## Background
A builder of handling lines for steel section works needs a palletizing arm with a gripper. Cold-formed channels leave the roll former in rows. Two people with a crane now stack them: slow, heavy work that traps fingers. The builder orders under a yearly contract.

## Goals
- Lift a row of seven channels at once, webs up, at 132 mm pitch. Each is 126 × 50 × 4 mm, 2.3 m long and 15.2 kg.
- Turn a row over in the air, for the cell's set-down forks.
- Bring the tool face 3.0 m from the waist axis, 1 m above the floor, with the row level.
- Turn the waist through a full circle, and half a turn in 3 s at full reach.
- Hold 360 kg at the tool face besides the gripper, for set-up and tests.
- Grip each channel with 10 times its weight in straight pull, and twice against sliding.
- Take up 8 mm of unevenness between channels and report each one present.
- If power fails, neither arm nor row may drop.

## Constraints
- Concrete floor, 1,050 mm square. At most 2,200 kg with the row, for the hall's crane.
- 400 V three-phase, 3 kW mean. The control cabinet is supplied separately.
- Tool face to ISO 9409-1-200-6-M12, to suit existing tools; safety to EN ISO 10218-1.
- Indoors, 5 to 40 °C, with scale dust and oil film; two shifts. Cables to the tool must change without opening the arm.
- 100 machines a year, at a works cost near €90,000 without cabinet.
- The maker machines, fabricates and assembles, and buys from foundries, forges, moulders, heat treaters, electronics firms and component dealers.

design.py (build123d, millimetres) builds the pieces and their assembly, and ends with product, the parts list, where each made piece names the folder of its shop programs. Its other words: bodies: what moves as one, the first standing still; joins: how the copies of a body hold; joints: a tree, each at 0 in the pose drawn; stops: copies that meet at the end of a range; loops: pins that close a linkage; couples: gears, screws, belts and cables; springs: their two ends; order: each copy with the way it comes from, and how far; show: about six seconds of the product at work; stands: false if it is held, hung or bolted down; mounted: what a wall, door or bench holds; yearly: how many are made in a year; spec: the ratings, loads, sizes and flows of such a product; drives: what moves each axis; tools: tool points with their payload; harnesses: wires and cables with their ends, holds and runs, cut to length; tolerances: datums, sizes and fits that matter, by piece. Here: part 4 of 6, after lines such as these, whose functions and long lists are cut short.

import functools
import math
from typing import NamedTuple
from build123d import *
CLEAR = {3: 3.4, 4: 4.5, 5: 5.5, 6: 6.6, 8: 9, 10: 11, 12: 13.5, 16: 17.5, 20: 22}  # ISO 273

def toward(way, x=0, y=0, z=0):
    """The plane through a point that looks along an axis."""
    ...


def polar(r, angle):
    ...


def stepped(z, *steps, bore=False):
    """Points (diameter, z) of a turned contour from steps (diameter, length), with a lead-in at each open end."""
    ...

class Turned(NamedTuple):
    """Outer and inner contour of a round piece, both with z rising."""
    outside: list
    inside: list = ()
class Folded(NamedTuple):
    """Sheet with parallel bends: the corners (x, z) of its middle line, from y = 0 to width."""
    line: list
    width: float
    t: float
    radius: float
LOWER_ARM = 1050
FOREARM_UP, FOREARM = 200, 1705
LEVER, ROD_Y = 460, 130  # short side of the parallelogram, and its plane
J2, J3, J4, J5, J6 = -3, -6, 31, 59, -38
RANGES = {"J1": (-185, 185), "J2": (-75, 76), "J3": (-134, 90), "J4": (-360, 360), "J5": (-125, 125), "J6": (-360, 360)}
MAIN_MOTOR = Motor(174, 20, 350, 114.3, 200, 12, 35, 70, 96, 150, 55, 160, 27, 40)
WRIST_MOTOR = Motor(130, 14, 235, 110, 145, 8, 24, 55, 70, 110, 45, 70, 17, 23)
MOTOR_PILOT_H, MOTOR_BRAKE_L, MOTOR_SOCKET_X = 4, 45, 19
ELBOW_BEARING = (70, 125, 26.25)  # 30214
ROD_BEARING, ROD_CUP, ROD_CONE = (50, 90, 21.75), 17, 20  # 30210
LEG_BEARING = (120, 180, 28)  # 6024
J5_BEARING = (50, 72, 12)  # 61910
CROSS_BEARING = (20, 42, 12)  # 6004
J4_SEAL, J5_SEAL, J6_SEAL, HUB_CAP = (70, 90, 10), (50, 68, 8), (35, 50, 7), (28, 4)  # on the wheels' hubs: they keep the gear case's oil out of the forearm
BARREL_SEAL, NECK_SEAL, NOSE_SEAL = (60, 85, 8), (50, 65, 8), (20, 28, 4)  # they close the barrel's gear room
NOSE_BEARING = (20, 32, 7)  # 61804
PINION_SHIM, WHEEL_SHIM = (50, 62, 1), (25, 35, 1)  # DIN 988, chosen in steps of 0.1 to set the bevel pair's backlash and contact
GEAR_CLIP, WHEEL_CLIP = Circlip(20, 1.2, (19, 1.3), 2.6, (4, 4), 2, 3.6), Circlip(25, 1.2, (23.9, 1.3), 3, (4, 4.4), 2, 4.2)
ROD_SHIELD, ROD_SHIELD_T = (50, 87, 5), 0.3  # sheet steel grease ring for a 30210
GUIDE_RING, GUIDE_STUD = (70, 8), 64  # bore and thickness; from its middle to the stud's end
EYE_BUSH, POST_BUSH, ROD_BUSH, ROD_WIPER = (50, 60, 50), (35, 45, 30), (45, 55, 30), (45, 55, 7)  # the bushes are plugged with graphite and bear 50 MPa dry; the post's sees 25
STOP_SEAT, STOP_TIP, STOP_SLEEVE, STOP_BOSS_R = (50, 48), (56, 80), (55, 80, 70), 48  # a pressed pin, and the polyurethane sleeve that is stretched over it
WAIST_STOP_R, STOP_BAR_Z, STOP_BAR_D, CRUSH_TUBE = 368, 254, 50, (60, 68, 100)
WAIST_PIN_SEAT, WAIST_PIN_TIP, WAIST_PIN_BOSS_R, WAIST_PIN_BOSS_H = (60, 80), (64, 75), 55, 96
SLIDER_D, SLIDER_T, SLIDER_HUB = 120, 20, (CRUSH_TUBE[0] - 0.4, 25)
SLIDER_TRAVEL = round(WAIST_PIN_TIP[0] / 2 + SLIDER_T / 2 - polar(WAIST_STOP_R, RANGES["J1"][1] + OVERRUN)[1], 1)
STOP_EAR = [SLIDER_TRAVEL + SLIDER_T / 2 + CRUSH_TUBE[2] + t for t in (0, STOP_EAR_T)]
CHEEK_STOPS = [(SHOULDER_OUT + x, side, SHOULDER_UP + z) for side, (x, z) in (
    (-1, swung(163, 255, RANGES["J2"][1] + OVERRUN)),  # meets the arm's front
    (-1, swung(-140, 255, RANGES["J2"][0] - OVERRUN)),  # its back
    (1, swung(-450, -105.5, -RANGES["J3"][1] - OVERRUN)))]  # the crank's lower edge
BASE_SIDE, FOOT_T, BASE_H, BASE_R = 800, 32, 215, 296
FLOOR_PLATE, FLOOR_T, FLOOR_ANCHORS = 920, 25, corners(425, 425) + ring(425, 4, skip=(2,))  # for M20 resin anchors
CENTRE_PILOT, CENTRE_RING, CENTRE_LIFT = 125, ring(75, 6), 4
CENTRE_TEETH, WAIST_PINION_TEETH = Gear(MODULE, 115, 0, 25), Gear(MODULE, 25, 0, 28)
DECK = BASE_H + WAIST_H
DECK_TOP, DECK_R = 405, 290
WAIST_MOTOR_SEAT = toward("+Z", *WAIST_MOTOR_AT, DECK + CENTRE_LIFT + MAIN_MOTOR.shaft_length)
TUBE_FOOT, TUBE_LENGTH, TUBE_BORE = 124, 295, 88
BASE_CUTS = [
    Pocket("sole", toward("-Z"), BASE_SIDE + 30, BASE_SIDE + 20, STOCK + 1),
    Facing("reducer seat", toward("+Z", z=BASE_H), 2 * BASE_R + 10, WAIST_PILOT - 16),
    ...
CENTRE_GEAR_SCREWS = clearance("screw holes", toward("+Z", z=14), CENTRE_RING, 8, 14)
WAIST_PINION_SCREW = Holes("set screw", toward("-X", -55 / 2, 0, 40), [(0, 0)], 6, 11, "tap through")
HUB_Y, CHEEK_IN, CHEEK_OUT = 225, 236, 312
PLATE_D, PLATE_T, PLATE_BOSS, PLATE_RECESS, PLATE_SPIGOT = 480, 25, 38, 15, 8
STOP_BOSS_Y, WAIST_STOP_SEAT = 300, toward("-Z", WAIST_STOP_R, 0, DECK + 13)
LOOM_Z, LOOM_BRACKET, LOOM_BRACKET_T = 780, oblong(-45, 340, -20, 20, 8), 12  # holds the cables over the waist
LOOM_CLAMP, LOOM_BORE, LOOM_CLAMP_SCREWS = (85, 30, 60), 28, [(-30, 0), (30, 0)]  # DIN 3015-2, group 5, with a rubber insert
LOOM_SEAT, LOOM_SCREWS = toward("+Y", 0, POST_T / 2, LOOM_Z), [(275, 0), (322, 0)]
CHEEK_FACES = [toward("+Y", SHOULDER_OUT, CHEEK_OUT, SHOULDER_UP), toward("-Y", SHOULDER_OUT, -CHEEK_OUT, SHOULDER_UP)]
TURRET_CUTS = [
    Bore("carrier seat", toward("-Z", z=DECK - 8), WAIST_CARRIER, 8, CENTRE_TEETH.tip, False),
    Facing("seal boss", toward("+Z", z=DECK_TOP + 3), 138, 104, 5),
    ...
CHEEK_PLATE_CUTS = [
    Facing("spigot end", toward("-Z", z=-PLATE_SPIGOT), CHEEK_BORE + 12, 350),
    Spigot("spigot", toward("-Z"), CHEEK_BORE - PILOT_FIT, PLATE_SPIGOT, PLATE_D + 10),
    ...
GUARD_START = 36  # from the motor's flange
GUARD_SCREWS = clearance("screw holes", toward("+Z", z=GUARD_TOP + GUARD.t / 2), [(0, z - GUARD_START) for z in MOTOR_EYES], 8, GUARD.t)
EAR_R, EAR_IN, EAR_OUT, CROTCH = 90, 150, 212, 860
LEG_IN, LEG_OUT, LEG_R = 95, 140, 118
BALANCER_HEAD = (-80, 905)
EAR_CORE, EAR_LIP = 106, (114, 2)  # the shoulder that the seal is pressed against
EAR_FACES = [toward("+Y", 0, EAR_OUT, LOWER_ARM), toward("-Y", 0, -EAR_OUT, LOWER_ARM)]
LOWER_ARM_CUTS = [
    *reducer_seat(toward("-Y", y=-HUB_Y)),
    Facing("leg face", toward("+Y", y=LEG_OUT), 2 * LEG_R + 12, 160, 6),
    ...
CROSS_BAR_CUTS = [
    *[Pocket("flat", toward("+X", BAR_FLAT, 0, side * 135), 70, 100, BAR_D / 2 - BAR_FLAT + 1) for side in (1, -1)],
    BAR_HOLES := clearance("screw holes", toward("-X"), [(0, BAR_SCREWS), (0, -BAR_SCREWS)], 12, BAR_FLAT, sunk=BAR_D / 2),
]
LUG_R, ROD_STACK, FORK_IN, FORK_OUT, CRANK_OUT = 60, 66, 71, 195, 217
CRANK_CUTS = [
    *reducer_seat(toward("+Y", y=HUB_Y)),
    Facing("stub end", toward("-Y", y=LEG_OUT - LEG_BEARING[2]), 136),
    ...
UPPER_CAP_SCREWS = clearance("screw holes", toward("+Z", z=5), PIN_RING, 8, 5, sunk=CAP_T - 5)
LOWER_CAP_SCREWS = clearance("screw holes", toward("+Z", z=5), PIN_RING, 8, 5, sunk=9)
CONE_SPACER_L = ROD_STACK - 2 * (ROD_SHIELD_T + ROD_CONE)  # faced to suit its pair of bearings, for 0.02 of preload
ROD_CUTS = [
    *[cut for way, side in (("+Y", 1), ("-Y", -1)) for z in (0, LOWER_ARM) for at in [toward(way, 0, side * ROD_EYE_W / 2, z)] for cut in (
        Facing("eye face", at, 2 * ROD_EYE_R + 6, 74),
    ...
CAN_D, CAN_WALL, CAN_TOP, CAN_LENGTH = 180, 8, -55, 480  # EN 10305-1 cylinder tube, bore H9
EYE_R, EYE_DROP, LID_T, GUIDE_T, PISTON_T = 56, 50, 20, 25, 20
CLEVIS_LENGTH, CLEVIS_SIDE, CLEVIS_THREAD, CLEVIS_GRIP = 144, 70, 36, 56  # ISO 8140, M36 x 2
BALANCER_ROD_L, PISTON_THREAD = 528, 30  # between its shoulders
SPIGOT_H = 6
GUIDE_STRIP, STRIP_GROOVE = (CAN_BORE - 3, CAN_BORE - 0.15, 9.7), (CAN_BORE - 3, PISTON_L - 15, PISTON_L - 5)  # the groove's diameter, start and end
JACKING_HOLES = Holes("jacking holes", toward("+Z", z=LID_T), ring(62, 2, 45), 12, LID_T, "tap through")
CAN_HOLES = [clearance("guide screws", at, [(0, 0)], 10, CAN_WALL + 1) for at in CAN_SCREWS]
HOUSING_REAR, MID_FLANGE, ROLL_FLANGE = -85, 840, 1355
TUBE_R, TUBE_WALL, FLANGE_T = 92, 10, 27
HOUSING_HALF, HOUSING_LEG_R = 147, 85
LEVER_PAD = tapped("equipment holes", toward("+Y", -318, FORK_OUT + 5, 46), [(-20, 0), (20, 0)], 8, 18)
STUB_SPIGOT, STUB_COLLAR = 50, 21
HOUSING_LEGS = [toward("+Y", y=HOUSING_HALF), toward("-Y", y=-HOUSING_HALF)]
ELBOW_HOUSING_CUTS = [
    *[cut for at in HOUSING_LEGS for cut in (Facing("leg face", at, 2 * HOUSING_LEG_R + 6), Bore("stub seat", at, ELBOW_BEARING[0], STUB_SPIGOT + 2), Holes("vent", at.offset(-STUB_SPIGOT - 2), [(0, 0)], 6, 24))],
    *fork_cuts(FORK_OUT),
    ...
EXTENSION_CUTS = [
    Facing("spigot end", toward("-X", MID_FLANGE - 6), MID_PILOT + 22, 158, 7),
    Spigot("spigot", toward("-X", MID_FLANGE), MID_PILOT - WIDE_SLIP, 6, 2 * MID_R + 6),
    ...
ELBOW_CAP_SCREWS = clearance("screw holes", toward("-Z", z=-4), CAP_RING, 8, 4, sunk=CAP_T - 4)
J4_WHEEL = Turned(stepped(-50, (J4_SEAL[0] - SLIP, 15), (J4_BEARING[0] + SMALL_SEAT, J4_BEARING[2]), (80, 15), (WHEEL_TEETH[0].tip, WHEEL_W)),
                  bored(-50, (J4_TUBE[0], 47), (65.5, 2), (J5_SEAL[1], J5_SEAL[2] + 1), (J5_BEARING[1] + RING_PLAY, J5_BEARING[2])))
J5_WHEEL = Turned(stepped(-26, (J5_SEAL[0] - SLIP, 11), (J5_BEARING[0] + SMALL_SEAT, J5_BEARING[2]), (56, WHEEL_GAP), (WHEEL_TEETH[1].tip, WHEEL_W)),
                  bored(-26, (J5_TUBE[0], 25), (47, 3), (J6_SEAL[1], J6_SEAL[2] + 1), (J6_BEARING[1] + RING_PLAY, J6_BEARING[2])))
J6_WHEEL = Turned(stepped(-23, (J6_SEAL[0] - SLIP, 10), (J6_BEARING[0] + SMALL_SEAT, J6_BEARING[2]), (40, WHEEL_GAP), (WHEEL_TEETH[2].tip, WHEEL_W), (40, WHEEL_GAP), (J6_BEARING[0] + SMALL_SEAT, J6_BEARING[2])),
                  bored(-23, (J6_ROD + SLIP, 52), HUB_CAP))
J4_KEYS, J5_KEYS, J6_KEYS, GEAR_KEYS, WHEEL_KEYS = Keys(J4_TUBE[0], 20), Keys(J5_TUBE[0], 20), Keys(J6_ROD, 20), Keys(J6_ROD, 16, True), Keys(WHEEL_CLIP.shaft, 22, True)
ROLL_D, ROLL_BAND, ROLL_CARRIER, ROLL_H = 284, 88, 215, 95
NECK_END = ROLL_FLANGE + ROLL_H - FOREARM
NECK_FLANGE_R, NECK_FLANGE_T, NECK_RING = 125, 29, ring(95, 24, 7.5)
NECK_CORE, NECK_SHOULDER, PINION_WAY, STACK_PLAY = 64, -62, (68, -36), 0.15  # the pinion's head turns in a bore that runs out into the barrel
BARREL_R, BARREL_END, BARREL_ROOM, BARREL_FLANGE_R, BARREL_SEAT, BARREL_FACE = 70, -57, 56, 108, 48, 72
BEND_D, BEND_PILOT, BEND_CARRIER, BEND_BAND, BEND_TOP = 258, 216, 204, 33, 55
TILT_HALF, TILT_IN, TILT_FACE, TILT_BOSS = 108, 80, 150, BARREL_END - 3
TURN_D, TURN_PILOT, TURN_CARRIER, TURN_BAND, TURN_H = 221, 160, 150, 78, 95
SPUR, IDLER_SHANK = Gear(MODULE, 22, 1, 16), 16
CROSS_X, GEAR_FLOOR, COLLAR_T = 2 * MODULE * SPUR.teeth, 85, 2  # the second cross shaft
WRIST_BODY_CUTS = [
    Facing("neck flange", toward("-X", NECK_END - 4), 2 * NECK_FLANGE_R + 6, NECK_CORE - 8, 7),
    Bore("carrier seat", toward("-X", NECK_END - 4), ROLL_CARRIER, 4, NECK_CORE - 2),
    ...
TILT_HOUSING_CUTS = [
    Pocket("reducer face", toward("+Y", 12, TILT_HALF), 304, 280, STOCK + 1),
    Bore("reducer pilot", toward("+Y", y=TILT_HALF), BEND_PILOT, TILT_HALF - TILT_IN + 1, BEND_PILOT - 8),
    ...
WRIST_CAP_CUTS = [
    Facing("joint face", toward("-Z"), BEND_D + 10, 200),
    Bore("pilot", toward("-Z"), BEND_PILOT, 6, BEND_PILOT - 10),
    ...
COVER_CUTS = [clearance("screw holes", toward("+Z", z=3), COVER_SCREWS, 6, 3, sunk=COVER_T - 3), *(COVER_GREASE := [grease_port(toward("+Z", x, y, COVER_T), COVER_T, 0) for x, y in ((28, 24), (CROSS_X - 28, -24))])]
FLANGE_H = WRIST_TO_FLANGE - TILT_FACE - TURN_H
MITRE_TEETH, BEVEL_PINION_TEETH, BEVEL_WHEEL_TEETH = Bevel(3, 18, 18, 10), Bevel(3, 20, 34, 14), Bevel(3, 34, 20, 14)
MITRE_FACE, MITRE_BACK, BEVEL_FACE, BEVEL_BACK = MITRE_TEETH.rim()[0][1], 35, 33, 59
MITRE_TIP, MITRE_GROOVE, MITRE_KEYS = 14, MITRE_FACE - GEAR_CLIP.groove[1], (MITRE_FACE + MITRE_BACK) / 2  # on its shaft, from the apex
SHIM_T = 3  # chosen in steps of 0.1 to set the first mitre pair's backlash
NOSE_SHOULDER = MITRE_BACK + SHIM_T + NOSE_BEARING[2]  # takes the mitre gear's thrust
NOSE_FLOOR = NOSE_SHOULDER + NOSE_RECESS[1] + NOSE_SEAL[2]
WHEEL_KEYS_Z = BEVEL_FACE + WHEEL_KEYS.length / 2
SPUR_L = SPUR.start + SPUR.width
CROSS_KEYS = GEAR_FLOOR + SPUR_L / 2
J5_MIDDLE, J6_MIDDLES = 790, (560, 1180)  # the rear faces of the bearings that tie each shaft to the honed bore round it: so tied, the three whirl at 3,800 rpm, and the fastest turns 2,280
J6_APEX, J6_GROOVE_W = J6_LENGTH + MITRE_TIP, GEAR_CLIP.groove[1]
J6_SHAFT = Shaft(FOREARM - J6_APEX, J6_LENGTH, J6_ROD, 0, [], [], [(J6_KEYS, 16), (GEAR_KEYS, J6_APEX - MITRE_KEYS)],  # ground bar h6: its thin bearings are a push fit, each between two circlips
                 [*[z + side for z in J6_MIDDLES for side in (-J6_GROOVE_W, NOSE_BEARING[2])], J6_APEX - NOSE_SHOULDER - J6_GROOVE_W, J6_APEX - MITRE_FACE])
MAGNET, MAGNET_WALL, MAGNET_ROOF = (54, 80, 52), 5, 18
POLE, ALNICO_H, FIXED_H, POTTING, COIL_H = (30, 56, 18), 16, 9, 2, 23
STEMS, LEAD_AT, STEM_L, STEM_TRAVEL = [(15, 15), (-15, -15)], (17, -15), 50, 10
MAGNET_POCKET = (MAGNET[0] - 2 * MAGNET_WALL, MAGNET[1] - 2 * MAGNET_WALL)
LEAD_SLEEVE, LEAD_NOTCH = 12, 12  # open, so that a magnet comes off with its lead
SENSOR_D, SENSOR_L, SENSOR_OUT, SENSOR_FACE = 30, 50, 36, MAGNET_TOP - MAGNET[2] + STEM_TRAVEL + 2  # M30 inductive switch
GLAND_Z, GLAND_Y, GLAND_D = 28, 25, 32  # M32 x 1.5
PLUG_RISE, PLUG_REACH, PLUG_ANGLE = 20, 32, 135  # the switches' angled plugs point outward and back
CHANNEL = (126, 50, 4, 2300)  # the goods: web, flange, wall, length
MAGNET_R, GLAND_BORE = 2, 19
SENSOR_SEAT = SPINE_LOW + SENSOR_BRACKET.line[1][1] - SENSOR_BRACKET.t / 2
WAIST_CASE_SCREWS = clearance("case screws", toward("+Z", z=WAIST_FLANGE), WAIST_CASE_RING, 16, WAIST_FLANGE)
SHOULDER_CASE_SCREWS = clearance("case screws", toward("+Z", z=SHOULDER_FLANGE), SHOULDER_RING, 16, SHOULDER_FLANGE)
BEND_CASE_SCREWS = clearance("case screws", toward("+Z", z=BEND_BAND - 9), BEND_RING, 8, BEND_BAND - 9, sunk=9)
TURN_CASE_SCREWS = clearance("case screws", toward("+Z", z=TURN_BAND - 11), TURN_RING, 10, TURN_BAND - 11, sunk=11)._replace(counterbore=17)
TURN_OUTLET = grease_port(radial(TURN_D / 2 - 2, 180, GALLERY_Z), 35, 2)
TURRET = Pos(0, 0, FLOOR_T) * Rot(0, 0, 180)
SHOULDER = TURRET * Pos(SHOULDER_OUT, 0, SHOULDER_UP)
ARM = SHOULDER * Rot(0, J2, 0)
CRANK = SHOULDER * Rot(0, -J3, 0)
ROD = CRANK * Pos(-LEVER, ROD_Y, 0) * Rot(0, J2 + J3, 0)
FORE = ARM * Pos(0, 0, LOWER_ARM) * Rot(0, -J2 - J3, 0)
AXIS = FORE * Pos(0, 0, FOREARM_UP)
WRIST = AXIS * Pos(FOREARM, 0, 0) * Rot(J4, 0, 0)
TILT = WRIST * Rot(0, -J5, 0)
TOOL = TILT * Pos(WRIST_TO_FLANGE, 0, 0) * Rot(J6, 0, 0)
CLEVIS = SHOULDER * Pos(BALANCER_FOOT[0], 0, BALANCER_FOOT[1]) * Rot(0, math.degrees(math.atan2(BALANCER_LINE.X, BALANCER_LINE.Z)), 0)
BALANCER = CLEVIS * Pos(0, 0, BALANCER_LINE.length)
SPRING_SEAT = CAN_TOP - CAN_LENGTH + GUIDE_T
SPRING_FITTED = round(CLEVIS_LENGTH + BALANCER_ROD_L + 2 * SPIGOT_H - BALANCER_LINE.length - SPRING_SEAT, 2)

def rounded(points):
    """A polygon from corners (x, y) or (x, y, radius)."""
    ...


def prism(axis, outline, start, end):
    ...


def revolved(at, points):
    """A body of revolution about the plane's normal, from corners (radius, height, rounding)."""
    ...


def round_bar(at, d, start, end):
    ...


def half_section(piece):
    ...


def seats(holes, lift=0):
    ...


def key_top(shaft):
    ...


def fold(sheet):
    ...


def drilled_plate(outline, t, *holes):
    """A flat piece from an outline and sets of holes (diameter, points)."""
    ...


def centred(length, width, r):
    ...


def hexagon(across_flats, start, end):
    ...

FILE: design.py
def make_switch_plug():
    """The coupling nut stands on z = 0, and the lead leaves along x."""
    with BuildPart() as plug:
        add(revolved(Plane.XY, [(0, -6), (6, -6), (6, 0), (8, 0, 0.8), (8, 10, 0.8), (6, 10), (6, 12), (7.5, 12), (7.5, PLUG_RISE + 8, 2), (0, PLUG_RISE + 8)]))
        add(revolved(toward("+X", z=PLUG_RISE), [(0, 0), (5.5, 0), (5.5, 20), (7, 20), (7, PLUG_REACH - 4), (4.5, PLUG_REACH), (0, PLUG_REACH)]))
    return plug.part


def make_gland():
    with BuildPart() as gland:
        revolve(half_section(Turned(stepped(-10, (GLAND_D, 10), (GLAND_D + 2, 26)))), Axis.Z)
        add([hexagon(38, 0, 5), hexagon(38, 12, 22)])
        add(round_bar(Plane.XY, GLAND_BORE, -10, 26), mode=Mode.SUBTRACT)
    return gland.part


def make_sensor():
    """z = 0 is the bracket's underside."""
    with BuildPart() as sensor:
        revolve(half_section(Turned(stepped(SENSOR_FACE - SENSOR_SEAT, (SENSOR_D, SENSOR_L)))), Axis.Z)
    return sensor.part


def magnet_frame(top, height):
    """What fills the gap between a magnet's pole and its body."""
    with BuildPart() as frame:
        add(prism("Z", rounded(centred(MAGNET_POCKET[0] - 0.3, MAGNET_POCKET[1] - 0.3, 8.5)), top - height, top))
        add(prism("Z", rounded(centred(POLE[0] + 0.3, POLE[1] + 0.3, MAGNET_R)), top - height, top), mode=Mode.SUBTRACT)
    return frame.part


def make_coil():
    with BuildPart() as coil:
        add(magnet_frame(-MAGNET_ROOF, COIL_H))
        add(round_bar(toward("+Z", *LEAD_AT), 7.6, -MAGNET_ROOF, LEAD_SLEEVE))
    return coil.part


def make_fixed_magnets():
    """With the epoxy over them, which is dressed flush with the poles."""
    return magnet_frame(-MAGNET_ROOF - COIL_H, FIXED_H + POTTING)


def make_alnico():
    return drilled_plate(rounded(centred(*POLE[:2], MAGNET_R)), ALNICO_H, (CLEAR[6], [(0, 0)]))


def make_channel():
    web, flange, wall, length = CHANNEL
    half = (web - wall) / 2
    with BuildPart() as channel:
        fold(Folded([(-half, -flange), (-half, -wall / 2), (half, -wall / 2), (half, -flange)], length, wall, wall))
    return channel.part


# ---------------------------------------------------------------- standard parts as on their data sheets

ELBOW_TAPER_BORE = 70  # bore
ELBOW_TAPER_OD = 125  # outside diameter
ELBOW_TAPER_T = 26.25  # width in all, back to back
ELBOW_TAPER_B = 24  # width of the inner ring
ELBOW_TAPER_CW = 21  # width of the outer ring
ELBOW_TAPER_RI = 2  # inner ring: corner radius at the back, smallest
ELBOW_TAPER_RO = 1.5  # outer ring: corner radius at the back, smallest
ELBOW_TAPER_ROLLER = 12.9  # roller diameter, middle
ELBOW_TAPER_N = 20  # rollers
ELBOW_TAPER_ANGLE = 15.996  # outer raceway from the axis
ELBOW_TAPER_LEAN = 14.144  # roller axis from the shaft's axis
ELBOW_TAPER_APEX = -179.922  # height where the cones meet
ELBOW_TAPER_S = 199.5  # from there to the roller's middle


def make_elbow_taper_outer_ring():
    slope = math.tan(math.radians(ELBOW_TAPER_ANGLE))
    with BuildPart() as ring:
        Cylinder(ELBOW_TAPER_OD / 2, ELBOW_TAPER_CW, align=(Align.CENTER, Align.CENTER, Align.MIN))
        fillet(ring.edges().filter_by(GeomType.CIRCLE).sort_by(Axis.Z)[0], ELBOW_TAPER_RO)
        Cone(0.04 - ELBOW_TAPER_APEX * slope, 0.04 + (ELBOW_TAPER_CW - ELBOW_TAPER_APEX) * slope, ELBOW_TAPER_CW, align=(Align.CENTER, Align.CENTER, Align.MIN), mode=Mode.SUBTRACT)
    return ring.part


def make_elbow_taper_inner_ring():
    half = math.radians(ELBOW_TAPER_ANGLE - ELBOW_TAPER_LEAN)  # the roller's own taper
    slope = math.tan(math.radians(ELBOW_TAPER_LEAN) - half)
    long = 0.68 * ELBOW_TAPER_B
    low, high = ELBOW_TAPER_T - 0.87 * ELBOW_TAPER_B, ELBOW_TAPER_T - 0.19 * ELBOW_TAPER_B  # the raceway lies between two ribs
    r_low, r_high = (low - ELBOW_TAPER_APEX) * slope + 0.05, (high - ELBOW_TAPER_APEX) * slope + 0.05
    cage = (ELBOW_TAPER_BORE + ELBOW_TAPER_OD) / 4 + 0.2 * ELBOW_TAPER_ROLLER
    flare = 0.41 * ELBOW_TAPER_B * math.tan(math.radians(ELBOW_TAPER_LEAN))
    with BuildPart() as ring:
        with Locations((0, 0, (low + high) / 2)):
            Cone(cage - flare, cage + flare, 0.82 * ELBOW_TAPER_B)
            Cone(cage - flare - 0.12 * ELBOW_TAPER_ROLLER, cage + flare - 0.12 * ELBOW_TAPER_ROLLER, 0.82 * ELBOW_TAPER_B, mode=Mode.SUBTRACT)
        with Locations(*[Rot(0, 0, 360 * k / ELBOW_TAPER_N) * Pos(0, 0, ELBOW_TAPER_APEX) * Rot(0, ELBOW_TAPER_LEAN, 0) * Pos(0, 0, ELBOW_TAPER_S) for k in range(ELBOW_TAPER_N)]):
            Cone((ELBOW_TAPER_S - long / 2) * math.tan(half), (ELBOW_TAPER_S + long / 2) * math.tan(half), long)
        with BuildSketch(Plane.XZ):
            Polygon((ELBOW_TAPER_BORE / 2, ELBOW_TAPER_T - ELBOW_TAPER_B), (r_low + 0.12 * ELBOW_TAPER_ROLLER, ELBOW_TAPER_T - ELBOW_TAPER_B), (r_low + 0.12 * ELBOW_TAPER_ROLLER, low), (r_low, low), (r_high, high),
                    (r_high + 0.35 * ELBOW_TAPER_ROLLER, high), (r_high + 0.35 * ELBOW_TAPER_ROLLER, ELBOW_TAPER_T), (ELBOW_TAPER_BORE / 2, ELBOW_TAPER_T), align=None)
        revolve(axis=Axis.Z)
        fillet(ring.edges().filter_by(GeomType.CIRCLE).group_by(Axis.Z)[-1].sort_by(SortBy.RADIUS)[0], ELBOW_TAPER_RI)
    return ring.part


ROD_TAPER_BORE = 50  # bore
ROD_TAPER_OD = 90  # outside diameter
ROD_TAPER_T = 21.75  # width in all, back to back
ROD_TAPER_B = ROD_CONE  # width of the inner ring
ROD_TAPER_CW = 17  # width of the outer ring
ROD_TAPER_RI = 1.5  # inner ring: corner radius at the back, smallest
ROD_TAPER_RO = 1.5  # outer ring: corner radius at the back, smallest
ROD_TAPER_ROLLER = 9.4  # roller diameter, middle
ROD_TAPER_N = 20  # rollers
ROD_TAPER_ANGLE = 15.996  # outer raceway from the axis
ROD_TAPER_LEAN = 14.12  # roller axis from the shaft's axis
ROD_TAPER_APEX = -127.99  # height where the cones meet

ROD_TAPER_S = 143.474  # from there to the roller's middle


def make_rod_taper_outer_ring():
    slope = math.tan(math.radians(ROD_TAPER_ANGLE))
    with BuildPart() as ring:
        Cylinder(ROD_TAPER_OD / 2, ROD_TAPER_CW, align=(Align.CENTER, Align.CENTER, Align.MIN))
        fillet(ring.edges().filter_by(GeomType.CIRCLE).sort_by(Axis.Z)[0], ROD_TAPER_RO)
        Cone(0.04 - ROD_TAPER_APEX * slope, 0.04 + (ROD_TAPER_CW - ROD_TAPER_APEX) * slope, ROD_TAPER_CW, align=(Align.CENTER, Align.CENTER, Align.MIN), mode=Mode.SUBTRACT)
    return ring.part


def make_rod_taper_inner_ring():
    half = math.radians(ROD_TAPER_ANGLE - ROD_TAPER_LEAN)  # the roller's own taper
    slope = math.tan(math.radians(ROD_TAPER_LEAN) - half)
    long = 0.68 * ROD_TAPER_B
    low, high = ROD_TAPER_T - 0.87 * ROD_TAPER_B, ROD_TAPER_T - 0.19 * ROD_TAPER_B  # the raceway lies between two ribs
    r_low, r_high = (low - ROD_TAPER_APEX) * slope + 0.05, (high - ROD_TAPER_APEX) * slope + 0.05
    cage = (ROD_TAPER_BORE + ROD_TAPER_OD) / 4 + 0.2 * ROD_TAPER_ROLLER
    flare = 0.41 * ROD_TAPER_B * math.tan(math.radians(ROD_TAPER_LEAN))
    with BuildPart() as ring:
        with Locations((0, 0, (low + high) / 2)):
            Cone(cage - flare, cage + flare, 0.82 * ROD_TAPER_B)
            Cone(cage - flare - 0.12 * ROD_TAPER_ROLLER, cage + flare - 0.12 * ROD_TAPER_ROLLER, 0.82 * ROD_TAPER_B, mode=Mode.SUBTRACT)
        with Locations(*[Rot(0, 0, 360 * k / ROD_TAPER_N) * Pos(0, 0, ROD_TAPER_APEX) * Rot(0, ROD_TAPER_LEAN, 0) * Pos(0, 0, ROD_TAPER_S) for k in range(ROD_TAPER_N)]):
            Cone((ROD_TAPER_S - long / 2) * math.tan(half), (ROD_TAPER_S + long / 2) * math.tan(half), long)
        with BuildSketch(Plane.XZ):
            Polygon((ROD_TAPER_BORE / 2, ROD_TAPER_T - ROD_TAPER_B), (r_low + 0.12 * ROD_TAPER_ROLLER, ROD_TAPER_T - ROD_TAPER_B), (r_low + 0.12 * ROD_TAPER_ROLLER, low), (r_low, low), (r_high, high),
                    (r_high + 0.35 * ROD_TAPER_ROLLER, high), (r_high + 0.35 * ROD_TAPER_ROLLER, ROD_TAPER_T), (ROD_TAPER_BORE / 2, ROD_TAPER_T), align=None)
        revolve(axis=Axis.Z)
        fillet(ring.edges().filter_by(GeomType.CIRCLE).group_by(Axis.Z)[-1].sort_by(SortBy.RADIUS)[0], ROD_TAPER_RI)
    return ring.part


FLANGE_NUT_PLAIN_D = 8  # thread, major diameter
FLANGE_NUT_PLAIN_S = 13  # across flats
FLANGE_NUT_PLAIN_M = 9.4  # height with the flange
FLANGE_NUT_PLAIN_DC = 17.9  # flange diameter
FLANGE_NUT_PLAIN_EDGE = 1.2  # flange thickness at its edge


def make_flange_nut_plain_nut():
    up = (Align.CENTER, Align.CENTER, Align.MIN)
    with BuildPart() as nut:
        with BuildSketch():
            RegularPolygon(FLANGE_NUT_PLAIN_S / 2, 6, major_radius=False)
        extrude(amount=FLANGE_NUT_PLAIN_M)
        Cone(0.475 * FLANGE_NUT_PLAIN_S + 1.732 * FLANGE_NUT_PLAIN_M, 0.475 * FLANGE_NUT_PLAIN_S, FLANGE_NUT_PLAIN_M, align=up, mode=Mode.INTERSECT)  # takes the top corners off
        Cylinder(FLANGE_NUT_PLAIN_DC / 2, FLANGE_NUT_PLAIN_EDGE, align=up)
        with Locations((0, 0, FLANGE_NUT_PLAIN_EDGE)):
            Cone(FLANGE_NUT_PLAIN_DC / 2, FLANGE_NUT_PLAIN_S / 2, 0.22 * (FLANGE_NUT_PLAIN_DC - FLANGE_NUT_PLAIN_S), align=up)  # the flange slopes up to the flats
        Cylinder(FLANGE_NUT_PLAIN_D / 2, FLANGE_NUT_PLAIN_M, align=up, mode=Mode.SUBTRACT)
        Cone(0.55 * FLANGE_NUT_PLAIN_D, 0.5 * FLANGE_NUT_PLAIN_D, 0.05 * FLANGE_NUT_PLAIN_D, align=up, mode=Mode.SUBTRACT)
    return nut.part


GREASE_NIPPLE_D = 6  # thread, major diameter
GREASE_NIPPLE_DEEP = 5.5  # length of the thread
GREASE_NIPPLE_AF = 7  # hexagon, across flats
GREASE_NIPPLE_BODY = 3  # height of the hexagon
GREASE_NIPPLE_ANGLE = 0  # the head's lean from the thread's axis
GREASE_NIPPLE_Z = 3  # height at which the head's axis leaves the thread's
GREASE_NIPPLE_OUT = 0  # along the head's axis to its foot
GREASE_NIPPLE_HEAD = 6.5  # diameter of the head's bead, which the coupler grips


def make_grease_nipple_nipple():
    lean = math.radians(GREASE_NIPPLE_ANGLE)
    along = (math.sin(lean), 0, math.cos(lean))
    with BuildPart() as nipple:
        Cylinder(GREASE_NIPPLE_D / 2, GREASE_NIPPLE_DEEP, align=(Align.CENTER, Align.CENTER, Align.MAX))
        chamfer(nipple.edges().group_by(Axis.Z)[0], 0.6)
        with BuildSketch():
            RegularPolygon(GREASE_NIPPLE_AF / 2, 6, major_radius=False, rotation=30)  # a flat faces +x
        extrude(amount=GREASE_NIPPLE_BODY)
        with BuildSketch(Plane(origin=(0, 0, GREASE_NIPPLE_Z), x_dir=(along[2], 0, -along[0]), z_dir=(0, -1, 0))):  # half the head
            f = GREASE_NIPPLE_OUT
            Polygon((0, 0), (3, 0), (3, f), (2.45, f + 1.4), (2.45, f + 2.8), (GREASE_NIPPLE_HEAD / 2, f + 3.8), (GREASE_NIPPLE_HEAD / 2, f + 4.9), (1.6, f + 7.5), (0, f + 7.5), align=None)
        revolve(axis=Axis((0, 0, GREASE_NIPPLE_Z), along))
        with Locations(Plane(origin=(0, 0, GREASE_NIPPLE_Z), x_dir=(along[2], 0, -along[0]), z_dir=along).offset(GREASE_NIPPLE_OUT + 7.5)):
            Cylinder(1, 1, mode=Mode.SUBTRACT)
            with Locations((0, 0, -0.9)):
                Sphere(0.9)  # the ball that closes it
        with Locations((0, 0, -GREASE_NIPPLE_DEEP)):
            Cylinder(1.25, GREASE_NIPPLE_DEEP + GREASE_NIPPLE_Z, align=(Align.CENTER, Align.CENTER, Align.MIN), mode=Mode.SUBTRACT)
    return nipple.part


def make_circlip(clip):
    inner, (wide, high) = clip.groove[0] / 2, clip.lug
    across = (clip.gap + wide) / 2  # from the middle to a plier hole
    with BuildPart() as ring:
        with BuildSketch() as flat:
            with Locations((0, 0.2 * clip.back)):
                Circle(inner + 0.8 * clip.back)  # off centre: the ring thins towards its lugs
            with Locations((-across, -0.6 * inner), (across, -0.6 * inner)):
                Rectangle(wide, inner + high, align=(Align.CENTER, Align.MAX))
            Circle(inner + high, mode=Mode.INTERSECT)
            Circle(inner, mode=Mode.SUBTRACT)
            Rectangle(clip.gap, inner + 2 * high, align=(Align.CENTER, Align.MAX), mode=Mode.SUBTRACT)
            fillet(flat.vertices(), 0.15 * clip.back)
            down = math.sqrt((inner + high - clip.hole) ** 2 - across**2)
            with Locations((-across, -down), (across, -down)):
                Circle(clip.hole / 2, mode=Mode.SUBTRACT)  # for the pliers
        extrude(amount=clip.t)
    return ring.part


# ---------------------------------------------------------------- the fitter's book: every copy's place and body, its joins, and the order

PLACES, BODIES, JOINS, JOINTS, COUPLES, SPRINGS, DRIVES = {}, {}, [], [], [], [], []
BENCHES = [[]]  # the order of assembly, and above it the groups that are being built aside
CLAMPS, MOTORS = {}, {}
FLIP = Rot(180, 0, 0)


def point(frame, x=0, y=0, z=0):
    return [round(v, 4) for v in (frame * Pos(x, y, z)).position]


def heading(frame, x=0, y=0, z=1):
    return [round(v, 7) for v in (frame * Pos(x, y, z)).position - frame.position]


def on(frame, way, x=0, y=0, z=0):
    return frame * toward(way, x, y, z).location


def place(piece, body, *spots):
    """Enters copies of a piece, and gives their names."""
    known = PLACES.setdefault(piece, [])
    names = [f"{piece}-{len(known) + k + 1}" for k in range(len(spots))]
    known += spots
    BODIES.setdefault(body, []).extend(names)
    return names


def put(names, along, travel):
    """A step of the order: the copies come in along the z axis of a frame, from behind if the travel is negative."""
    BENCHES[-1].append({"put": names, "from": heading(along, z=math.copysign(1, travel)), "travel": abs(travel)} if BENCHES[-1] else {"put": names})


def lead(names, *moves):
    """A step of the order with several straight moves, from the place outward."""
    BENCHES[-1].append({"put": names, "path": list(moves)})


def fit(piece, body, spots, travel=0, **joins):
    names = place(piece, body, *(spots if isinstance(spots, list) else [spots]))
    put(names, PLACES[piece][-1], travel)
    for how, mates in joins.items():
        JOINS.extend([name, mate, how] for name, mate in zip(names, mates if isinstance(mates, list) else [mates] * len(names)))
    return names if isinstance(spots, list) else names[0]


def fit_sideways(piece, body, spots, travel, frame, reach):
    """Copies that have no straight way in: they come from above or below a frame's xy plane, and then along their axis."""
    names = place(piece, body, *spots)
    for side in (1, -1):
        if half := [name for name, at in zip(names, spots) if ((frame.inverse() * at).position.Z + 1) * side > 0]:
            lead(half, heading(spots[0], z=travel), heading(frame, z=side * reach))


def screws(size, length, body, spots, past=None):
    if past is None:
        fit(f"Screw M{size}x{length}", body, spots, length + 5)
    else:
        fit_sideways(f"Screw M{size}x{length}", body, spots, length + 4.5, past, 300)


def grease(body, frame, *ports):
    for port in ports:
        fit("Grease nipple", body, heads(frame, port), 15)


def fill_and_vent(body, frame, ports):
    """A gear room's nipple, and the plug that is taken out while it is filled."""
    grease(body, frame, ports[0])
    screws(6, 8, body, heads(frame, ports[1]))


def heads(frame, holes, lift=0):
    return [frame * seat for seat in seats(holes, lift)]


def bench():
    BENCHES.append([])


def built(name):
    """Closes the group that was built aside."""
    steps = BENCHES.pop()
    BENCHES[-1].append({"group": name, "steps": steps})
    return ["@" + name]


def bearing(number, at, travel, outer, inner):
    """outer and inner: the body that carries the ring, and the copy that it is pressed to, if any."""
    names = place(f"Bearing {number} outer", outer[0], at) + place(f"Bearing {number} inner", inner[0], at)
    put(names, at, travel)
    JOINS.extend([name, seat[1], "press"] for name, seat in zip(names, (outer, inner)) if seat[1:])


def hinge(name, fixed, moves, at, **more):
    JOINTS.append({"name": name, "type": "hinge", "on": fixed, "moves": moves, "at": point(at), "axis": heading(at), **more})


def axis_of(name, fixed, moves, at, drawn):
    hinge(name, fixed, moves, at, range=[end - drawn for end in RANGES[name]])


def meshed(driver, driver_teeth, follower, teeth):
    """The follower turned so that its teeth fall between the driver's, and the ratio of the pair."""
    touch = Pos((Vector(point(driver, z=1)) + Vector(point(follower, z=1))) / 2)
    a, b = (math.degrees(math.atan2(p.Y, p.X)) for p in ((frame.inverse() * touch).position for frame in (driver, follower)))
    sense = Vector(heading(driver, *polar(1, a + 90), 0)).dot(Vector(heading(follower, *polar(1, b + 90), 0)))
    ratio = math.copysign(driver_teeth.teeth / teeth.teeth, sense)
    return follower * Rot(0, 0, (b - a * ratio + 180 / teeth.teeth) % (360 / teeth.teeth)), ratio


def couple(follows, drive, ratio, between, **more):
    COUPLES.append({"follows": follows, "drive": drive, "ratio": ratio, "between": between, **more})


def reducer(name, case, carrier, gear):
    """Places a cycloidal unit: body and frame of its case, its carrier and its input."""
    return [place(f"{name} reducer {part}", *where)[0] for part, where in (("case", case), ("carrier", carrier), ("input", gear))]


def motor(kind, axis, body, at, rotor_at):
    names = place(f"{kind} motor stator", body, at) + place(f"{kind} motor rotor", f"{axis} rotor", rotor_at) + place(f"{kind} motor brake", body, at) + place(f"{kind} motor encoder", body, at)
    hinge(f"{axis} rotor", body, f"{axis} rotor", at)
    MOTORS[axis] = (names[0], at, MAIN_MOTOR if kind == "Main" else WRIST_MOTOR)
    rated, peak, speed, *coupled = RATINGS[axis]
    DRIVES.append({"joint": axis, "by": names[:2], "rated": rated, "peak": peak, "speed": speed, "brake": True, **({"with": coupled[0]} if coupled else {})})
    return names


def motor_screws(size, length, body, at):
    screws(size.bolt, length, body, [at * Pos(x, y, size.flange) for x, y in size.holes])


def key_pair(keys, body, shaft_at, z, shaft):
    for side in (0, 180):
        at = shaft_at * Rot(0, 0, side) * Pos(key_top(keys.shaft), 0, z)
        names = place(keys.name, body, at)
        put(names, on(at, "+X"), 10)
        JOINS.append([names[0], shaft, "press"])


def circlip(clip, body, shaft_at, groove, travel):
    fit(f"Circlip {clip.shaft}", body, shaft_at * Pos(0, 0, groove + (clip.groove[1] - clip.t) / 2), travel)


def stop_pin(body, at, casting):
    pin = fit("Stop pin", body, at, STOP_SEAT[1] + 5, press=casting)
    fit("Stop sleeve", body, at * Pos(0, 0, (STOP_TIP[1] - STOP_SLEEVE[2]) / 2), STOP_TIP[1], press=pin)


def wrist_wheel(name, at, *bearings):
    """A wheel with its bearings (number, z, the body in which the outer ring slides) pressed on its hubs, and the seal in its bore."""
    bench()
    wheel = fit(f"{name} wheel", f"{name} shaft", at)
    for number, z, outer in bearings:
        bearing(number, at * Pos(0, 0, z), math.copysign(45, z), (outer,), (f"{name} shaft", wheel))
    piece, z = WHEEL_SEALS[name]
    fit(piece, f"{name} shaft", at * Pos(0, 0, z), 30, press=wheel)
    put(built(f"{name} wheel"), at, 70)
    return wheel


def clamp(label, piece, body, frame, holes, turn=0, sunk=11):
    """Screws a pipe clamp's stud into its hole, locks it there with its nut, and notes it as a hold of the wiring."""
    at = heads(frame, holes, CLAMP_SIZES[piece][1] - sunk)[0] * Rot(0, 0, turn)
    bench()
    CLAMPS[label] = {"by": fit(piece, body, at), "at": point(at), "along": heading(at, 1, 0, 0)}
    fit("Lock nut M8", body, heads(frame, holes)[0], -20)
    put(built(f"{label} clamp"), at, 20)


# Motor x ratio x efficiency: J1 63 x 170 x 0.8, J2 and J3 63 x 225 x 0.85 = 12,050 N m, J4 12 x 204 x 0.82, J5 12 x 208 x 0.8, J6 12 x 129 x 0.8.
# The lower figures below are the reducers' ratings: the mean torque over a cycle for 6,000 hours at full speed, and what they may see at every start and stop.
# With forearm and gripper level, the gripper and a further 360 kg at the flange ask 11,800 N m of J3, which its motor lifts without end; the gripper asks 7,300 with its row of channels, and 4,800 on the way back.
# The rod keeps that moment off J2, which bears 10,000 N m less the balancer's 3,400.
# J6's motor turns with J4 as well as with J5.
# J1's speed is set by its stop; the controller holds it to 90 degrees a second with more than 280 kg at the flange
RATINGS = {  # rated and peak N m, degrees a second, and the axis that the motor turns with
    "J1": (4900, 12250, 100), "J2": (7000, 17500, 105), "J3": (7000, 17500, 100),
    "J4": (1960, 4900, 110), "J5": (1960, 4900, 110, "J4"), "J6": (1225, 3060, 180, "J5"),
}
RATIOS = {"Waist": 37, "Shoulder": 225, "Roll": 68, "Bend": 72, "Turn": 76}
WHEEL_SEALS = {"J4": ("J5 seal", J4_WHEEL.inside[5][1]), "J5": ("J6 seal", J5_WHEEL.inside[5][1]), "J6": ("Hub cap", J6_WHEEL.inside[3][1])}  # each on the floor of its seat
CLAMP_SIZES = {  # bore, stud
    "Base clamp": (28, 60), "Post clamp": (20, 60), "Arm clamp": (20, 37), "Hood clamp": (20, 41), "Lead clamp": (18, 40), "Cheek clamp": (13, 35), "Dress clamp": (16, 35), "Motor lead clamp": (10, 35),
    "Sleeve clamp": (59, 55), "Wrist clamp": (59, 77), "Sleeve guide": (GUIDE_RING[0], GUIDE_STUD),
}

# Screws, set screws, stems, piston and clevis go in with thread locker; the cable tube and the flanges of reducers, gear case, wrist cap and side cover with anaerobic sealant. Neither is drawn

# Waist
floor_plate = fit("Floor plate", "base", TURRET * Pos(0, 0, -FLOOR_T))
bench()
base = fit("Base", "base", TURRET)
clamp("base", "Base clamp", "base", TURRET, BASE_CLAMP, -55)
put(built("base"), TURRET, 50)
stop_at = on(TURRET, "+Y", -WAIST_STOP_R, 0, STOP_BAR_Z)
bench()
slider = fit("Stop slider", "stop slider", stop_at)
crush_tubes = [fit("Crush tube", "stop slider", side * Pos(0, 0, SLIDER_T / 2), 30, glue=slider) for side in (stop_at, stop_at * FLIP)]  # retaining compound only keeps them on their hubs
put(built("slider"), TURRET, 100)
fit("Stop bar", "base", stop_at, 2 * STOP_EAR[1] + 10)
fit("Set screw", "base", heads(TURRET, STOP_BAR_SCREWS), 20)
fit("Eye bolt", "base", [at * Rot(0, 0, 45 + 90 * k) for k, at in enumerate(heads(TURRET, LIFTING_EYES))], 45)
fit("Screw plug", "base", heads(TURRET, SUMP_PLUG), 20)
JOINTS.append({"name": "stop slider", "type": "slide", "on": "base", "moves": "stop slider", "at": point(stop_at), "axis": heading(stop_at), "range": [-SLIDER_TRAVEL, SLIDER_TRAVEL], "holds_by": "load"})  # it runs free, and the turret's pin moves it
screws(20, 50, "base", heads(TURRET, BASE_SCREWS))
fit("Cable tube", "base", TURRET * Pos(0, 0, TUBE_FOOT), 120, press=base)
at = TURRET * Pos(0, 0, BASE_H)
unit = reducer("Waist", ("base", at), ("turret", at), ("centre gear", at))
put(unit, at, 300)
screws(16, 70, "base", heads(at, WAIST_CASE_SCREWS))
centre_at = TURRET * Pos(0, 0, DECK + CENTRE_LIFT)
centre_gear = fit("Centre gear", "centre gear", centre_at, 100)
screws(8, 25, "centre gear", heads(centre_at, CENTRE_GEAR_SCREWS))
bench()
turret = fit("Turret", "turret", TURRET)
fit("Waist stop pin", "turret", TURRET * WAIST_STOP_SEAT.location, WAIST_PIN_SEAT[1] + 5, press=turret)
put(built("turret"), TURRET, 250)
screws(16, 70, "turret", heads(TURRET, DECK_SCREWS))
fit("Tube seal", "turret", TURRET * Pos(0, 0, DECK_TOP + 3) * FLIP, -60, press=turret)
fill_and_vent("turret", TURRET, WAIST_GREASE)
bracket_at = TURRET * LOOM_SEAT.location
fit("Loom bracket", "turret", bracket_at, 30)
screws(10, 25, "turret", [bracket_at * Pos(x, y, LOOM_BRACKET_T) for x, y in LOOM_SCREWS])
CLAMPS["waist"] = {"by": fit("Loom clamp", "turret", bracket_at * FLIP, 30), "at": point(bracket_at, z=-LOOM_CLAMP[2] / 2), "along": heading(TURRET)}
screws(10, 70, "turret", [bracket_at * FLIP * Pos(x, y, LOOM_CLAMP[2]) for x, y in LOOM_CLAMP_SCREWS])
clamp("post", "Post clamp", "turret", TURRET, POST_CLAMP, 60)
clamp("leads", "Lead clamp", "turret", TURRET, LEAD_CLAMP)
for label, holes in zip(("J3 cheek", "J2 cheek"), CHEEK_CLAMPS):
    clamp(label, "Cheek clamp", "turret", TURRET, holes)
axis_of("J1", "base", "turret", at, 0)
hinge("centre gear", "turret", "centre gear", centre_at)
couple("centre gear", "J1", -RATIOS["Waist"], [unit[2], unit[1]], unit=True)

at = TURRET * WAIST_MOTOR_SEAT.location
rotor_at, ratio = meshed(centre_at, CENTRE_TEETH, at, WAIST_PINION_TEETH)
bench()
put(parts := motor("Main", "J1", "turret", at, rotor_at), at, 0)
pinion_at = rotor_at * Pos(0, 0, -MAIN_MOTOR.shaft_length - 1)
couple("J1 rotor", "centre gear", ratio, [fit("Waist pinion", "J1 rotor", pinion_at, -70, press=parts[1]), centre_gear])
fit("Set screw", "J1 rotor", heads(pinion_at, WAIST_PINION_SCREW), 20)
drive = built("waist drive")
fit("Main O-ring", "turret", at, 20)
put(drive, at, 120)
motor_screws(MAIN_MOTOR, 40, "turret", at)

# Balancer, packed with grease and closed in a press
bench()
can_at = BALANCER * Pos(0, 0, CAN_TOP - CAN_LENGTH)
can = fit("Balancer can", "balancer", can_at)
lid = fit("Balancer lid", "balancer", BALANCER * Pos(0, 0, -EYE_DROP - LID_T), 30, weld=can)  # MAG fillets
eye, = place("Balancer eye", "balancer", on(BALANCER, "-Y"))
put([eye], BALANCER, 30)
JOINS.append([eye, lid, "weld"])
screws(12, 16, "balancer", heads(PLACES["Balancer lid"][0], JACKING_HOLES))
fit("Eye bush", "balancer", on(BALANCER, "+Y", y=-EYE_BUSH[2] / 2), 60, press=eye)
bench()
rod_at = CLEVIS * Pos(0, 0, CLEVIS_LENGTH)
fit("Balancer rod", "balancer rod", rod_at)
piston_at = rod_at * Pos(0, 0, BALANCER_ROD_L)
fit("Balancer piston", "balancer rod", piston_at, 40)
BENCHES[-1].append({"put": place("Guide strip", "balancer rod", piston_at * Pos(0, 0, (sum(STRIP_GROOVE[1:]) - GUIDE_STRIP[2]) / 2)), "in_place": "wound"})
put(built("plunger"), BALANCER, -CAN_LENGTH)
for piece, spigot in (("Outer spring", 0), ("Inner spring", SPIGOT_H)):
    at = BALANCER * Pos(0, 0, SPRING_SEAT + spigot)
    SPRINGS.append({"copy": fit(piece, "balancer", at, -650), "from": ["balancer", point(at)], "to": ["balancer rod", point(at, z=SPRING_FITTED - 2 * spigot)]})
bench()
guide = fit("Balancer guide", "balancer", can_at)
fit("Rod bush", "balancer", can_at * Pos(0, 0, ROD_WIPER[2]), 40, press=guide)
fit("Rod wiper", "balancer", can_at, -20, press=guide)
put(built("guide"), can_at, -280)
for holes in CAN_HOLES:
    screws(10, 25, "balancer", heads(can_at, holes))
fit("Clevis", "balancer rod", CLEVIS, -70)
bar_at = on(ARM, "+Y", BALANCER_HEAD[0], 0, BALANCER_HEAD[1])
cross_bar = fit("Cross bar", "lower arm", bar_at, 220)
for side in (bar_at, bar_at * FLIP):
    fit("Bar spacer", "lower arm", side * Pos(0, 0, EYE_BUSH[2] / 2 + 0.3), 160, press=cross_bar)
balancer = built("balancer")
fit("Post bush", "turret", on(CLEVIS, "+Y", y=-POST_BUSH[2] / 2), 50, press=turret)
put(balancer, CLEVIS, 350)
fit("Clevis pin", "balancer rod", on(CLEVIS, "+Y"), -100)
fit("Circlip", "balancer rod", on(CLEVIS, "+Y", y=CLEVIS_SIDE / 2 + 0.15), 20)

# Lower arm and crank, with their reducers and motors
bench()
arm = fit("Lower arm", "lower arm", ARM)
bench()
crank = fit("Crank", "crank", CRANK)
bearing("6024", on(ARM, "+Y", y=LEG_OUT - LEG_BEARING[2]), -40, ("lower arm",), ("crank", crank))
stop_pin("crank", CRANK * CRANK_STOP_SEAT.at.location, crank)
put(built("crank"), on(CRANK, "+Y"), 160)
clamp("arm foot", "Arm clamp", "lower arm", ARM, ARM_FOOT_CLAMP, -78)
clamp("arm head", "Arm clamp", "lower arm", ARM, ARM_HEAD_CLAMP, 90)
put(built("lower arm"), on(ARM, "+X"), 900)
screws(12, 40, "lower arm", heads(bar_at, BAR_HOLES))
for x, side, z in CHEEK_STOPS:
    stop_pin("turret", on(TURRET, "-Y" if side > 0 else "+Y", x, side * CHEEK_IN, z), turret)
axis_of("J2", "turret", "lower arm", on(SHOULDER, "+Y", y=-HUB_Y), J2)
axis_of("J3", "turret", "crank", on(SHOULDER, "-Y", y=HUB_Y), J3)  # the whole range needs J2's help: the controller and two buffers keep J2 + J3 within ELBOW_RANGE
for name, body, link, way, side, face in (("J3", "crank", CRANK, "+Y", 1, CHEEK_FACES[0]), ("J2", "lower arm", ARM, "-Y", -1, CHEEK_FACES[1])):
    case_at, carrier_at, plate_at = on(link, way, y=side * HUB_Y), on(SHOULDER, way, y=side * HUB_Y), TURRET * face.location
    at = plate_at * Pos(0, 0, PLATE_BOSS) * Rot(0, 0, 90 + side * 90)
    unit = reducer("Shoulder", (body, case_at), ("turret", carrier_at), (f"{name} rotor", carrier_at))
    put(unit, case_at, 150)
    screws(16, 80, body, heads(case_at, SHOULDER_CASE_SCREWS))
    plate = fit("Cheek plate", "turret", plate_at, 60)
    screws(16, 45, "turret", heads(plate_at, PLATE_SCREWS))
    screws(12, 40, "turret", heads(plate_at, PLATE_CARRIER_SCREWS))
    fill_and_vent("turret", plate_at, SHOULDER_GREASE)
    fit("Input seal", "turret", plate_at * Pos(0, 0, PLATE_BOSS - MOTOR_PILOT_H - 5) * FLIP, -40, press=plate)
    fit("Main O-ring", "turret", at, 20)
    put(motor("Main", name, "turret", at, plate_at * Pos(0, 0, PLATE_BOSS)), at, 100)
    motor_screws(MAIN_MOTOR, 40, "turret", at)
    couple(f"{name} rotor", name, -RATIOS["Shoulder"], [unit[2], unit[0]], unit=True)
    guard_at = at * Plane((0, 0, GUARD_START), x_dir=(-1, 0, 0), z_dir=(0, 1, 0)).location
    fit("Motor guard", "turret", guard_at, 150)
    screws(8, 16, "turret", heads(guard_at, GUARD_SCREWS))
hinge("balancer eye", "lower arm", "balancer", bar_at, range=[-15, 15])
JOINTS.append({"name": "balancer stroke", "type": "slide", "on": "balancer", "moves": "balancer rod", "at": point(can_at), "axis": heading(BALANCER, z=-1), "range": [-2, 114]})

# Elbow and rod
housing = fit("Elbow housing", "forearm", FORE, 300)
fit("J4 seal", "forearm", FORE * SEAL_SEAT.at.location * Pos(0, 0, -SEAL_SEAT.depth), 60, press=housing)
fit("Elbow buffer", "forearm", heads(FORE, BUFFER_SEAT), 60)
screws(8, 16, "forearm", heads(FORE, LEVER_PAD))
for leg, ear, piece in zip(HOUSING_LEGS, EAR_FACES, ("Left elbow cap", "Right elbow cap")):
    at, cap_at = FORE * leg.location, ARM * ear.location * FLIP
    stub = fit("Elbow stub", "forearm", at, 140, press=housing)
    fit("Elbow seal", "lower arm", at * Pos(0, 0, EAR_IN + EAR_LIP[1] - HOUSING_HALF), 80, press=arm)
    bearing("30214", at * Pos(0, 0, STUB_COLLAR + ELBOW_BEARING[2]) * FLIP, -70, ("lower arm", arm), ("forearm", stub))
    fit(piece, "lower arm", cap_at, -40)
    screws(8, 20, "lower arm", heads(cap_at, ELBOW_CAP_SCREWS))
grease("lower arm", ARM, *ELBOW_GREASE)
bench()
rod = fit("Rod", "rod", ROD)
grease("rod", ROD, *ROD_GREASE)
for z, body, pin in ((0, "crank", "Lower pin-1"), (LOWER_ARM, "forearm", "Upper pin-1")):
    for way, side in (("+Y", 1), ("-Y", -1)):
        at = on(ROD, way, 0, side * (ROD_STACK / 2 - ROD_SHIELD_T), z)
        bearing("30210", at * Pos(0, 0, -ROD_BEARING[2]), 40, ("rod", rod), (body, pin))
        fit("Rod shield", body, at, 20)
        if side > 0:
            fit("Cone spacer", body, at * Pos(0, 0, -ROD_CONE - CONE_SPACER_L), -60)
lead(built("rod"), heading(CRANK, 0, -2, 0), heading(CRANK, -200, 0, 0))  # the forks are 4 mm wider than the stacks
for end, body, link, outer, holes in (("Lower", "crank", CRANK, CRANK_OUT, LOWER_CAP_SCREWS), ("Upper", "forearm", FORE, FORK_OUT, UPPER_CAP_SCREWS)):
    fit(f"{end} pin", body, on(link, "+Y", -LEVER, FORK_IN), -170)
    fit(f"{end} pin cap", body, on(link, "+Y", -LEVER, outer), 30)
    screws(8, 20, body, heads(on(link, "+Y", -LEVER, outer), holes))
# These two follow the parallelogram, and use only the 113 degrees that J2 + J3 is allowed
hinge("elbow", "lower arm", "forearm", on(FORE, "-Y"), range=[-135, 135])
hinge("rod foot", "crank", "rod", on(ROD, "+Y"), range=[-135, 135])

# Forearm
put(place("Extension", "forearm", AXIS), on(AXIS, "+X"), 40)
fit("Screw plug", "forearm", heads(AXIS, FOREARM_PLUG), 20)
screws(16, 50, "forearm", [at * FLIP for at in heads(AXIS, MID_SCREWS, -FLANGE_T)], past=AXIS)

# Wrist, built on the bench
roll_at, neck_at = on(AXIS, "+X", ROLL_FLANGE), on(WRIST, "-X")
bevel_at, bevel_ratio = meshed(neck_at, BEVEL_PINION_TEETH, on(WRIST, "+Y"), BEVEL_WHEEL_TEETH)
first_at, first_ratio = meshed(neck_at, MITRE_TEETH, on(TILT, "-Y"), MITRE_TEETH)
idler_at, _ = meshed(first_at, SPUR, on(TILT, "-Y", CROSS_X / 2), SPUR)
second_at, _ = meshed(idler_at, SPUR, on(TILT, "-Y", CROSS_X), SPUR)
last_at, last_ratio = meshed(second_at, MITRE_TEETH, on(TILT, "+X", CROSS_X), MITRE_TEETH)
bench()
wrist = fit("Wrist body", "wrist", WRIST)
bearing("61912", on(WRIST, "+Y", y=BARREL_END + BARREL_SEAL[2]), -40, ("wrist", wrist), ("tilt",))
fit("Barrel seal", "wrist", on(WRIST, "+Y", y=BARREL_END), -20, press=wrist)
bench()
bevel_pinion = fit("Bevel pinion", "J5 shaft", neck_at)
fit("Pinion shim", "J5 shaft", neck_at * Pos(0, 0, -NECK_SHOULDER - PINION_SHIM[2]), 220)
bearing("61910", neck_at * Pos(0, 0, -NECK_SHOULDER), 220, ("wrist",), ("J5 shaft", bevel_pinion))
fit("Neck sleeve", "wrist", neck_at * Pos(0, 0, J5_BEARING[2] - NECK_SHOULDER), 210)
bearing("61910", neck_at * Pos(0, 0, -NECK_END - J5_BEARING[2]), 40, ("wrist",), ("J5 shaft", bevel_pinion))
fit("Nose seal", "J5 shaft", neck_at * Pos(0, 0, NOSE_FLOOR) * FLIP, 30, press=bevel_pinion)
long_rod_at = on(WRIST, "+X", J6_SHAFT.x - FOREARM)
long_rod = fit("J6 shaft", "J6 shaft", long_rod_at, -270)
circlip(GEAR_CLIP, "J6 shaft", neck_at, NOSE_SHOULDER, -40)
bearing("61804", neck_at * Pos(0, 0, MITRE_BACK + SHIM_T), -40, ("J5 shaft",), ("J6 shaft",))
JOINS.append(["Bearing 61804 outer-1", bevel_pinion, "glue"])  # retaining compound
fit("Mitre shim", "J6 shaft", neck_at * Pos(0, 0, MITRE_BACK), -30)
key_pair(GEAR_KEYS, "J6 shaft", neck_at, MITRE_KEYS, long_rod)
rod_mitre = fit("Mitre gear", "J6 shaft", neck_at, -30, press=long_rod)
circlip(GEAR_CLIP, "J6 shaft", neck_at, MITRE_GROOVE, -10)

for z in J6_MIDDLES[::-1]:
    circlip(GEAR_CLIP, "J6 shaft", long_rod_at, z + NOSE_BEARING[2], -z - 20)
    bearing("61804", long_rod_at * Pos(0, 0, z), -z - 20, ("J5 shaft",), ("J6 shaft",))
    circlip(GEAR_CLIP, "J6 shaft", long_rod_at, z - J6_GROOVE_W, -z - 20)
put(built("neck drive"), neck_at, 270)
bench()
roll_unit = reducer("Roll", ("forearm", roll_at), ("wrist", on(WRIST, "+X", NECK_END - ROLL_H)), ("J4 shaft", on(WRIST, "+X", NECK_END - ROLL_H)))
put(roll_unit, roll_at, 0)
fit("Neck seal", "wrist", on(WRIST, "+X", NECK_END - NECK_SEAL[2] - 1), 20, press=roll_unit[1])
put(built("roll drive"), roll_at, -1700)
screws(10, 45, "wrist", [at * FLIP for at in heads(WRIST, NECK_SCREWS, -NECK_FLANGE_T)], WRIST)  # those behind the barrel's flange have 110 mm in front of them
fit("Set screw", "wrist", heads(WRIST, BARREL_OUTLET), 20)  # the grease that the wrist cap's nipple sends through the reducer and the barrel's gears comes out here
tilt, = place("Tilt housing", "tilt", TILT)
put([tilt], on(TILT, "+X"), 300)
bend_at = on(TILT, "+Y", y=TILT_HALF)
bench()
unit = reducer("Bend", ("tilt", bend_at), ("wrist", on(WRIST, "+Y", y=TILT_HALF)), ("J5 input", bevel_at * Pos(0, 0, TILT_HALF)))
put(unit, bend_at, 0)
fit("Wheel shim", "J5 input", bevel_at * Pos(0, 0, BEVEL_BACK), -40)
key_pair(WHEEL_KEYS, "J5 input", bevel_at, WHEEL_KEYS_Z, unit[2])
bevel_wheel = fit("Bevel wheel", "J5 input", bevel_at, -40, press=unit[2])
circlip(WHEEL_CLIP, "J5 input", bevel_at, BEVEL_FACE - WHEEL_CLIP.groove[1], -10)
put(built("bend drive"), bend_at, 120)
axis_of("J4", "forearm", "wrist", roll_at, J4)
axis_of("J5", "wrist", "tilt", bend_at * FLIP, J5)
hinge("J5 input", "wrist", "J5 input", bevel_at * Pos(0, 0, TILT_HALF))
hinge("J5 shaft", "wrist", "J5 shaft", neck_at * Pos(0, 0, -NECK_SHOULDER))
couple("J5 input", "J5", -RATIOS["Bend"], [unit[2], unit[0]], unit=True)
couple("J5 shaft", "J5 input", 1 / bevel_ratio, [bevel_pinion, bevel_wheel])
screws(8, 40, "tilt", heads(bend_at, BEND_CASE_SCREWS))
# The barrel's screws are run in by hand; J5 is then turned until each in turn stands clear of the far cheek, where a straight driver torques it
for at in sorted(heads(WRIST, BARREL_SCREWS), key=lambda at: abs((TILT.inverse() * at).position.Z)):
    x, _, z = (TILT.inverse() * at).position
    lead(place("Screw M10x40", "wrist", at), heading(at, z=44.5), heading(TILT, 4 * min(x, 0), 0, math.copysign(300, z) if x > 0 else 4 * z))
fit("Wrist cap", "tilt", bend_at * Pos(0, 0, BEND_BAND), 40)
screws(8, 70, "tilt", heads(bend_at * Pos(0, 0, BEND_BAND), WRIST_CAP_SCREWS))
fill_and_vent("tilt", bend_at * Pos(0, 0, BEND_BAND), CAP_GREASE)
mitres, spurs = [], []
for body, at in (("first cross shaft", first_at), ("second cross shaft", second_at)):
    bench()
    fit("Bearing cartridge", "tilt", at)
    shaft = f"Cross shaft-{len(mitres) + 1}"
    bearing("6004", at * Pos(0, 0, MITRE_BACK), -25, ("tilt",), (body, shaft))
    bearing("6004", at * Pos(0, 0, GEAR_FLOOR - CROSS_BEARING[2]), 25, ("tilt",), (body, shaft))
    mitres.append(fit("Cross shaft", body, at, -80))
    key_pair(GEAR_KEYS, body, at, CROSS_KEYS, shaft)
    spurs.append(fit("Wrist spur gear", body, at * Pos(0, 0, GEAR_FLOOR), 30, press=shaft))
    circlip(GEAR_CLIP, body, at, GEAR_FLOOR + SPUR_L, 10)
    put(built(body), at, 110)
    hinge(body, "tilt", body, at * Pos(0, 0, MITRE_BACK))
idler_at *= Pos(0, 0, GEAR_FLOOR)
idler = fit("Idler", "idler", idler_at, 40)
fit("Needle bearing", "idler", idler_at * Pos(0, 0, 0.6), 40, press=idler)
fit("Idler pin", "tilt", idler_at, 60, press=tilt)
hinge("idler", "tilt", "idler", idler_at)
cover_at = on(TILT, "-Y", y=-TILT_HALF)
fit("Side cover", "tilt", cover_at, 30)
screws(6, 12, "tilt", heads(cover_at, COVER_CUTS[0]))
fill_and_vent("tilt", cover_at, COVER_GREASE)
grease("tilt", TILT, MITRE_INLET)
turn_at, flange_at = on(TILT, "+X", TILT_FACE), on(TOOL, "+X", -FLANGE_H)
bench()
unit = reducer("Turn", ("tilt", turn_at), ("tool", flange_at * Pos(0, 0, -TURN_H)), ("J6 input", last_at * Pos(0, 0, TILT_FACE - CROSS_X)))
put(unit, turn_at, 0)
last_mitre = fit("Mitre gear", "J6 input", last_at, -30, press=unit[2])
circlip(GEAR_CLIP, "J6 input", last_at, MITRE_GROOVE, -10)
fit("Hub cap", "tool", flange_at * Pos(0, 0, -HUB_CAP[1]), 20, press=unit[1])
put(built("turn drive"), turn_at, 50)
screws(10, 80, "tilt", heads(turn_at, TURN_CASE_SCREWS))
screws(6, 8, "tilt", heads(turn_at, TURN_OUTLET))
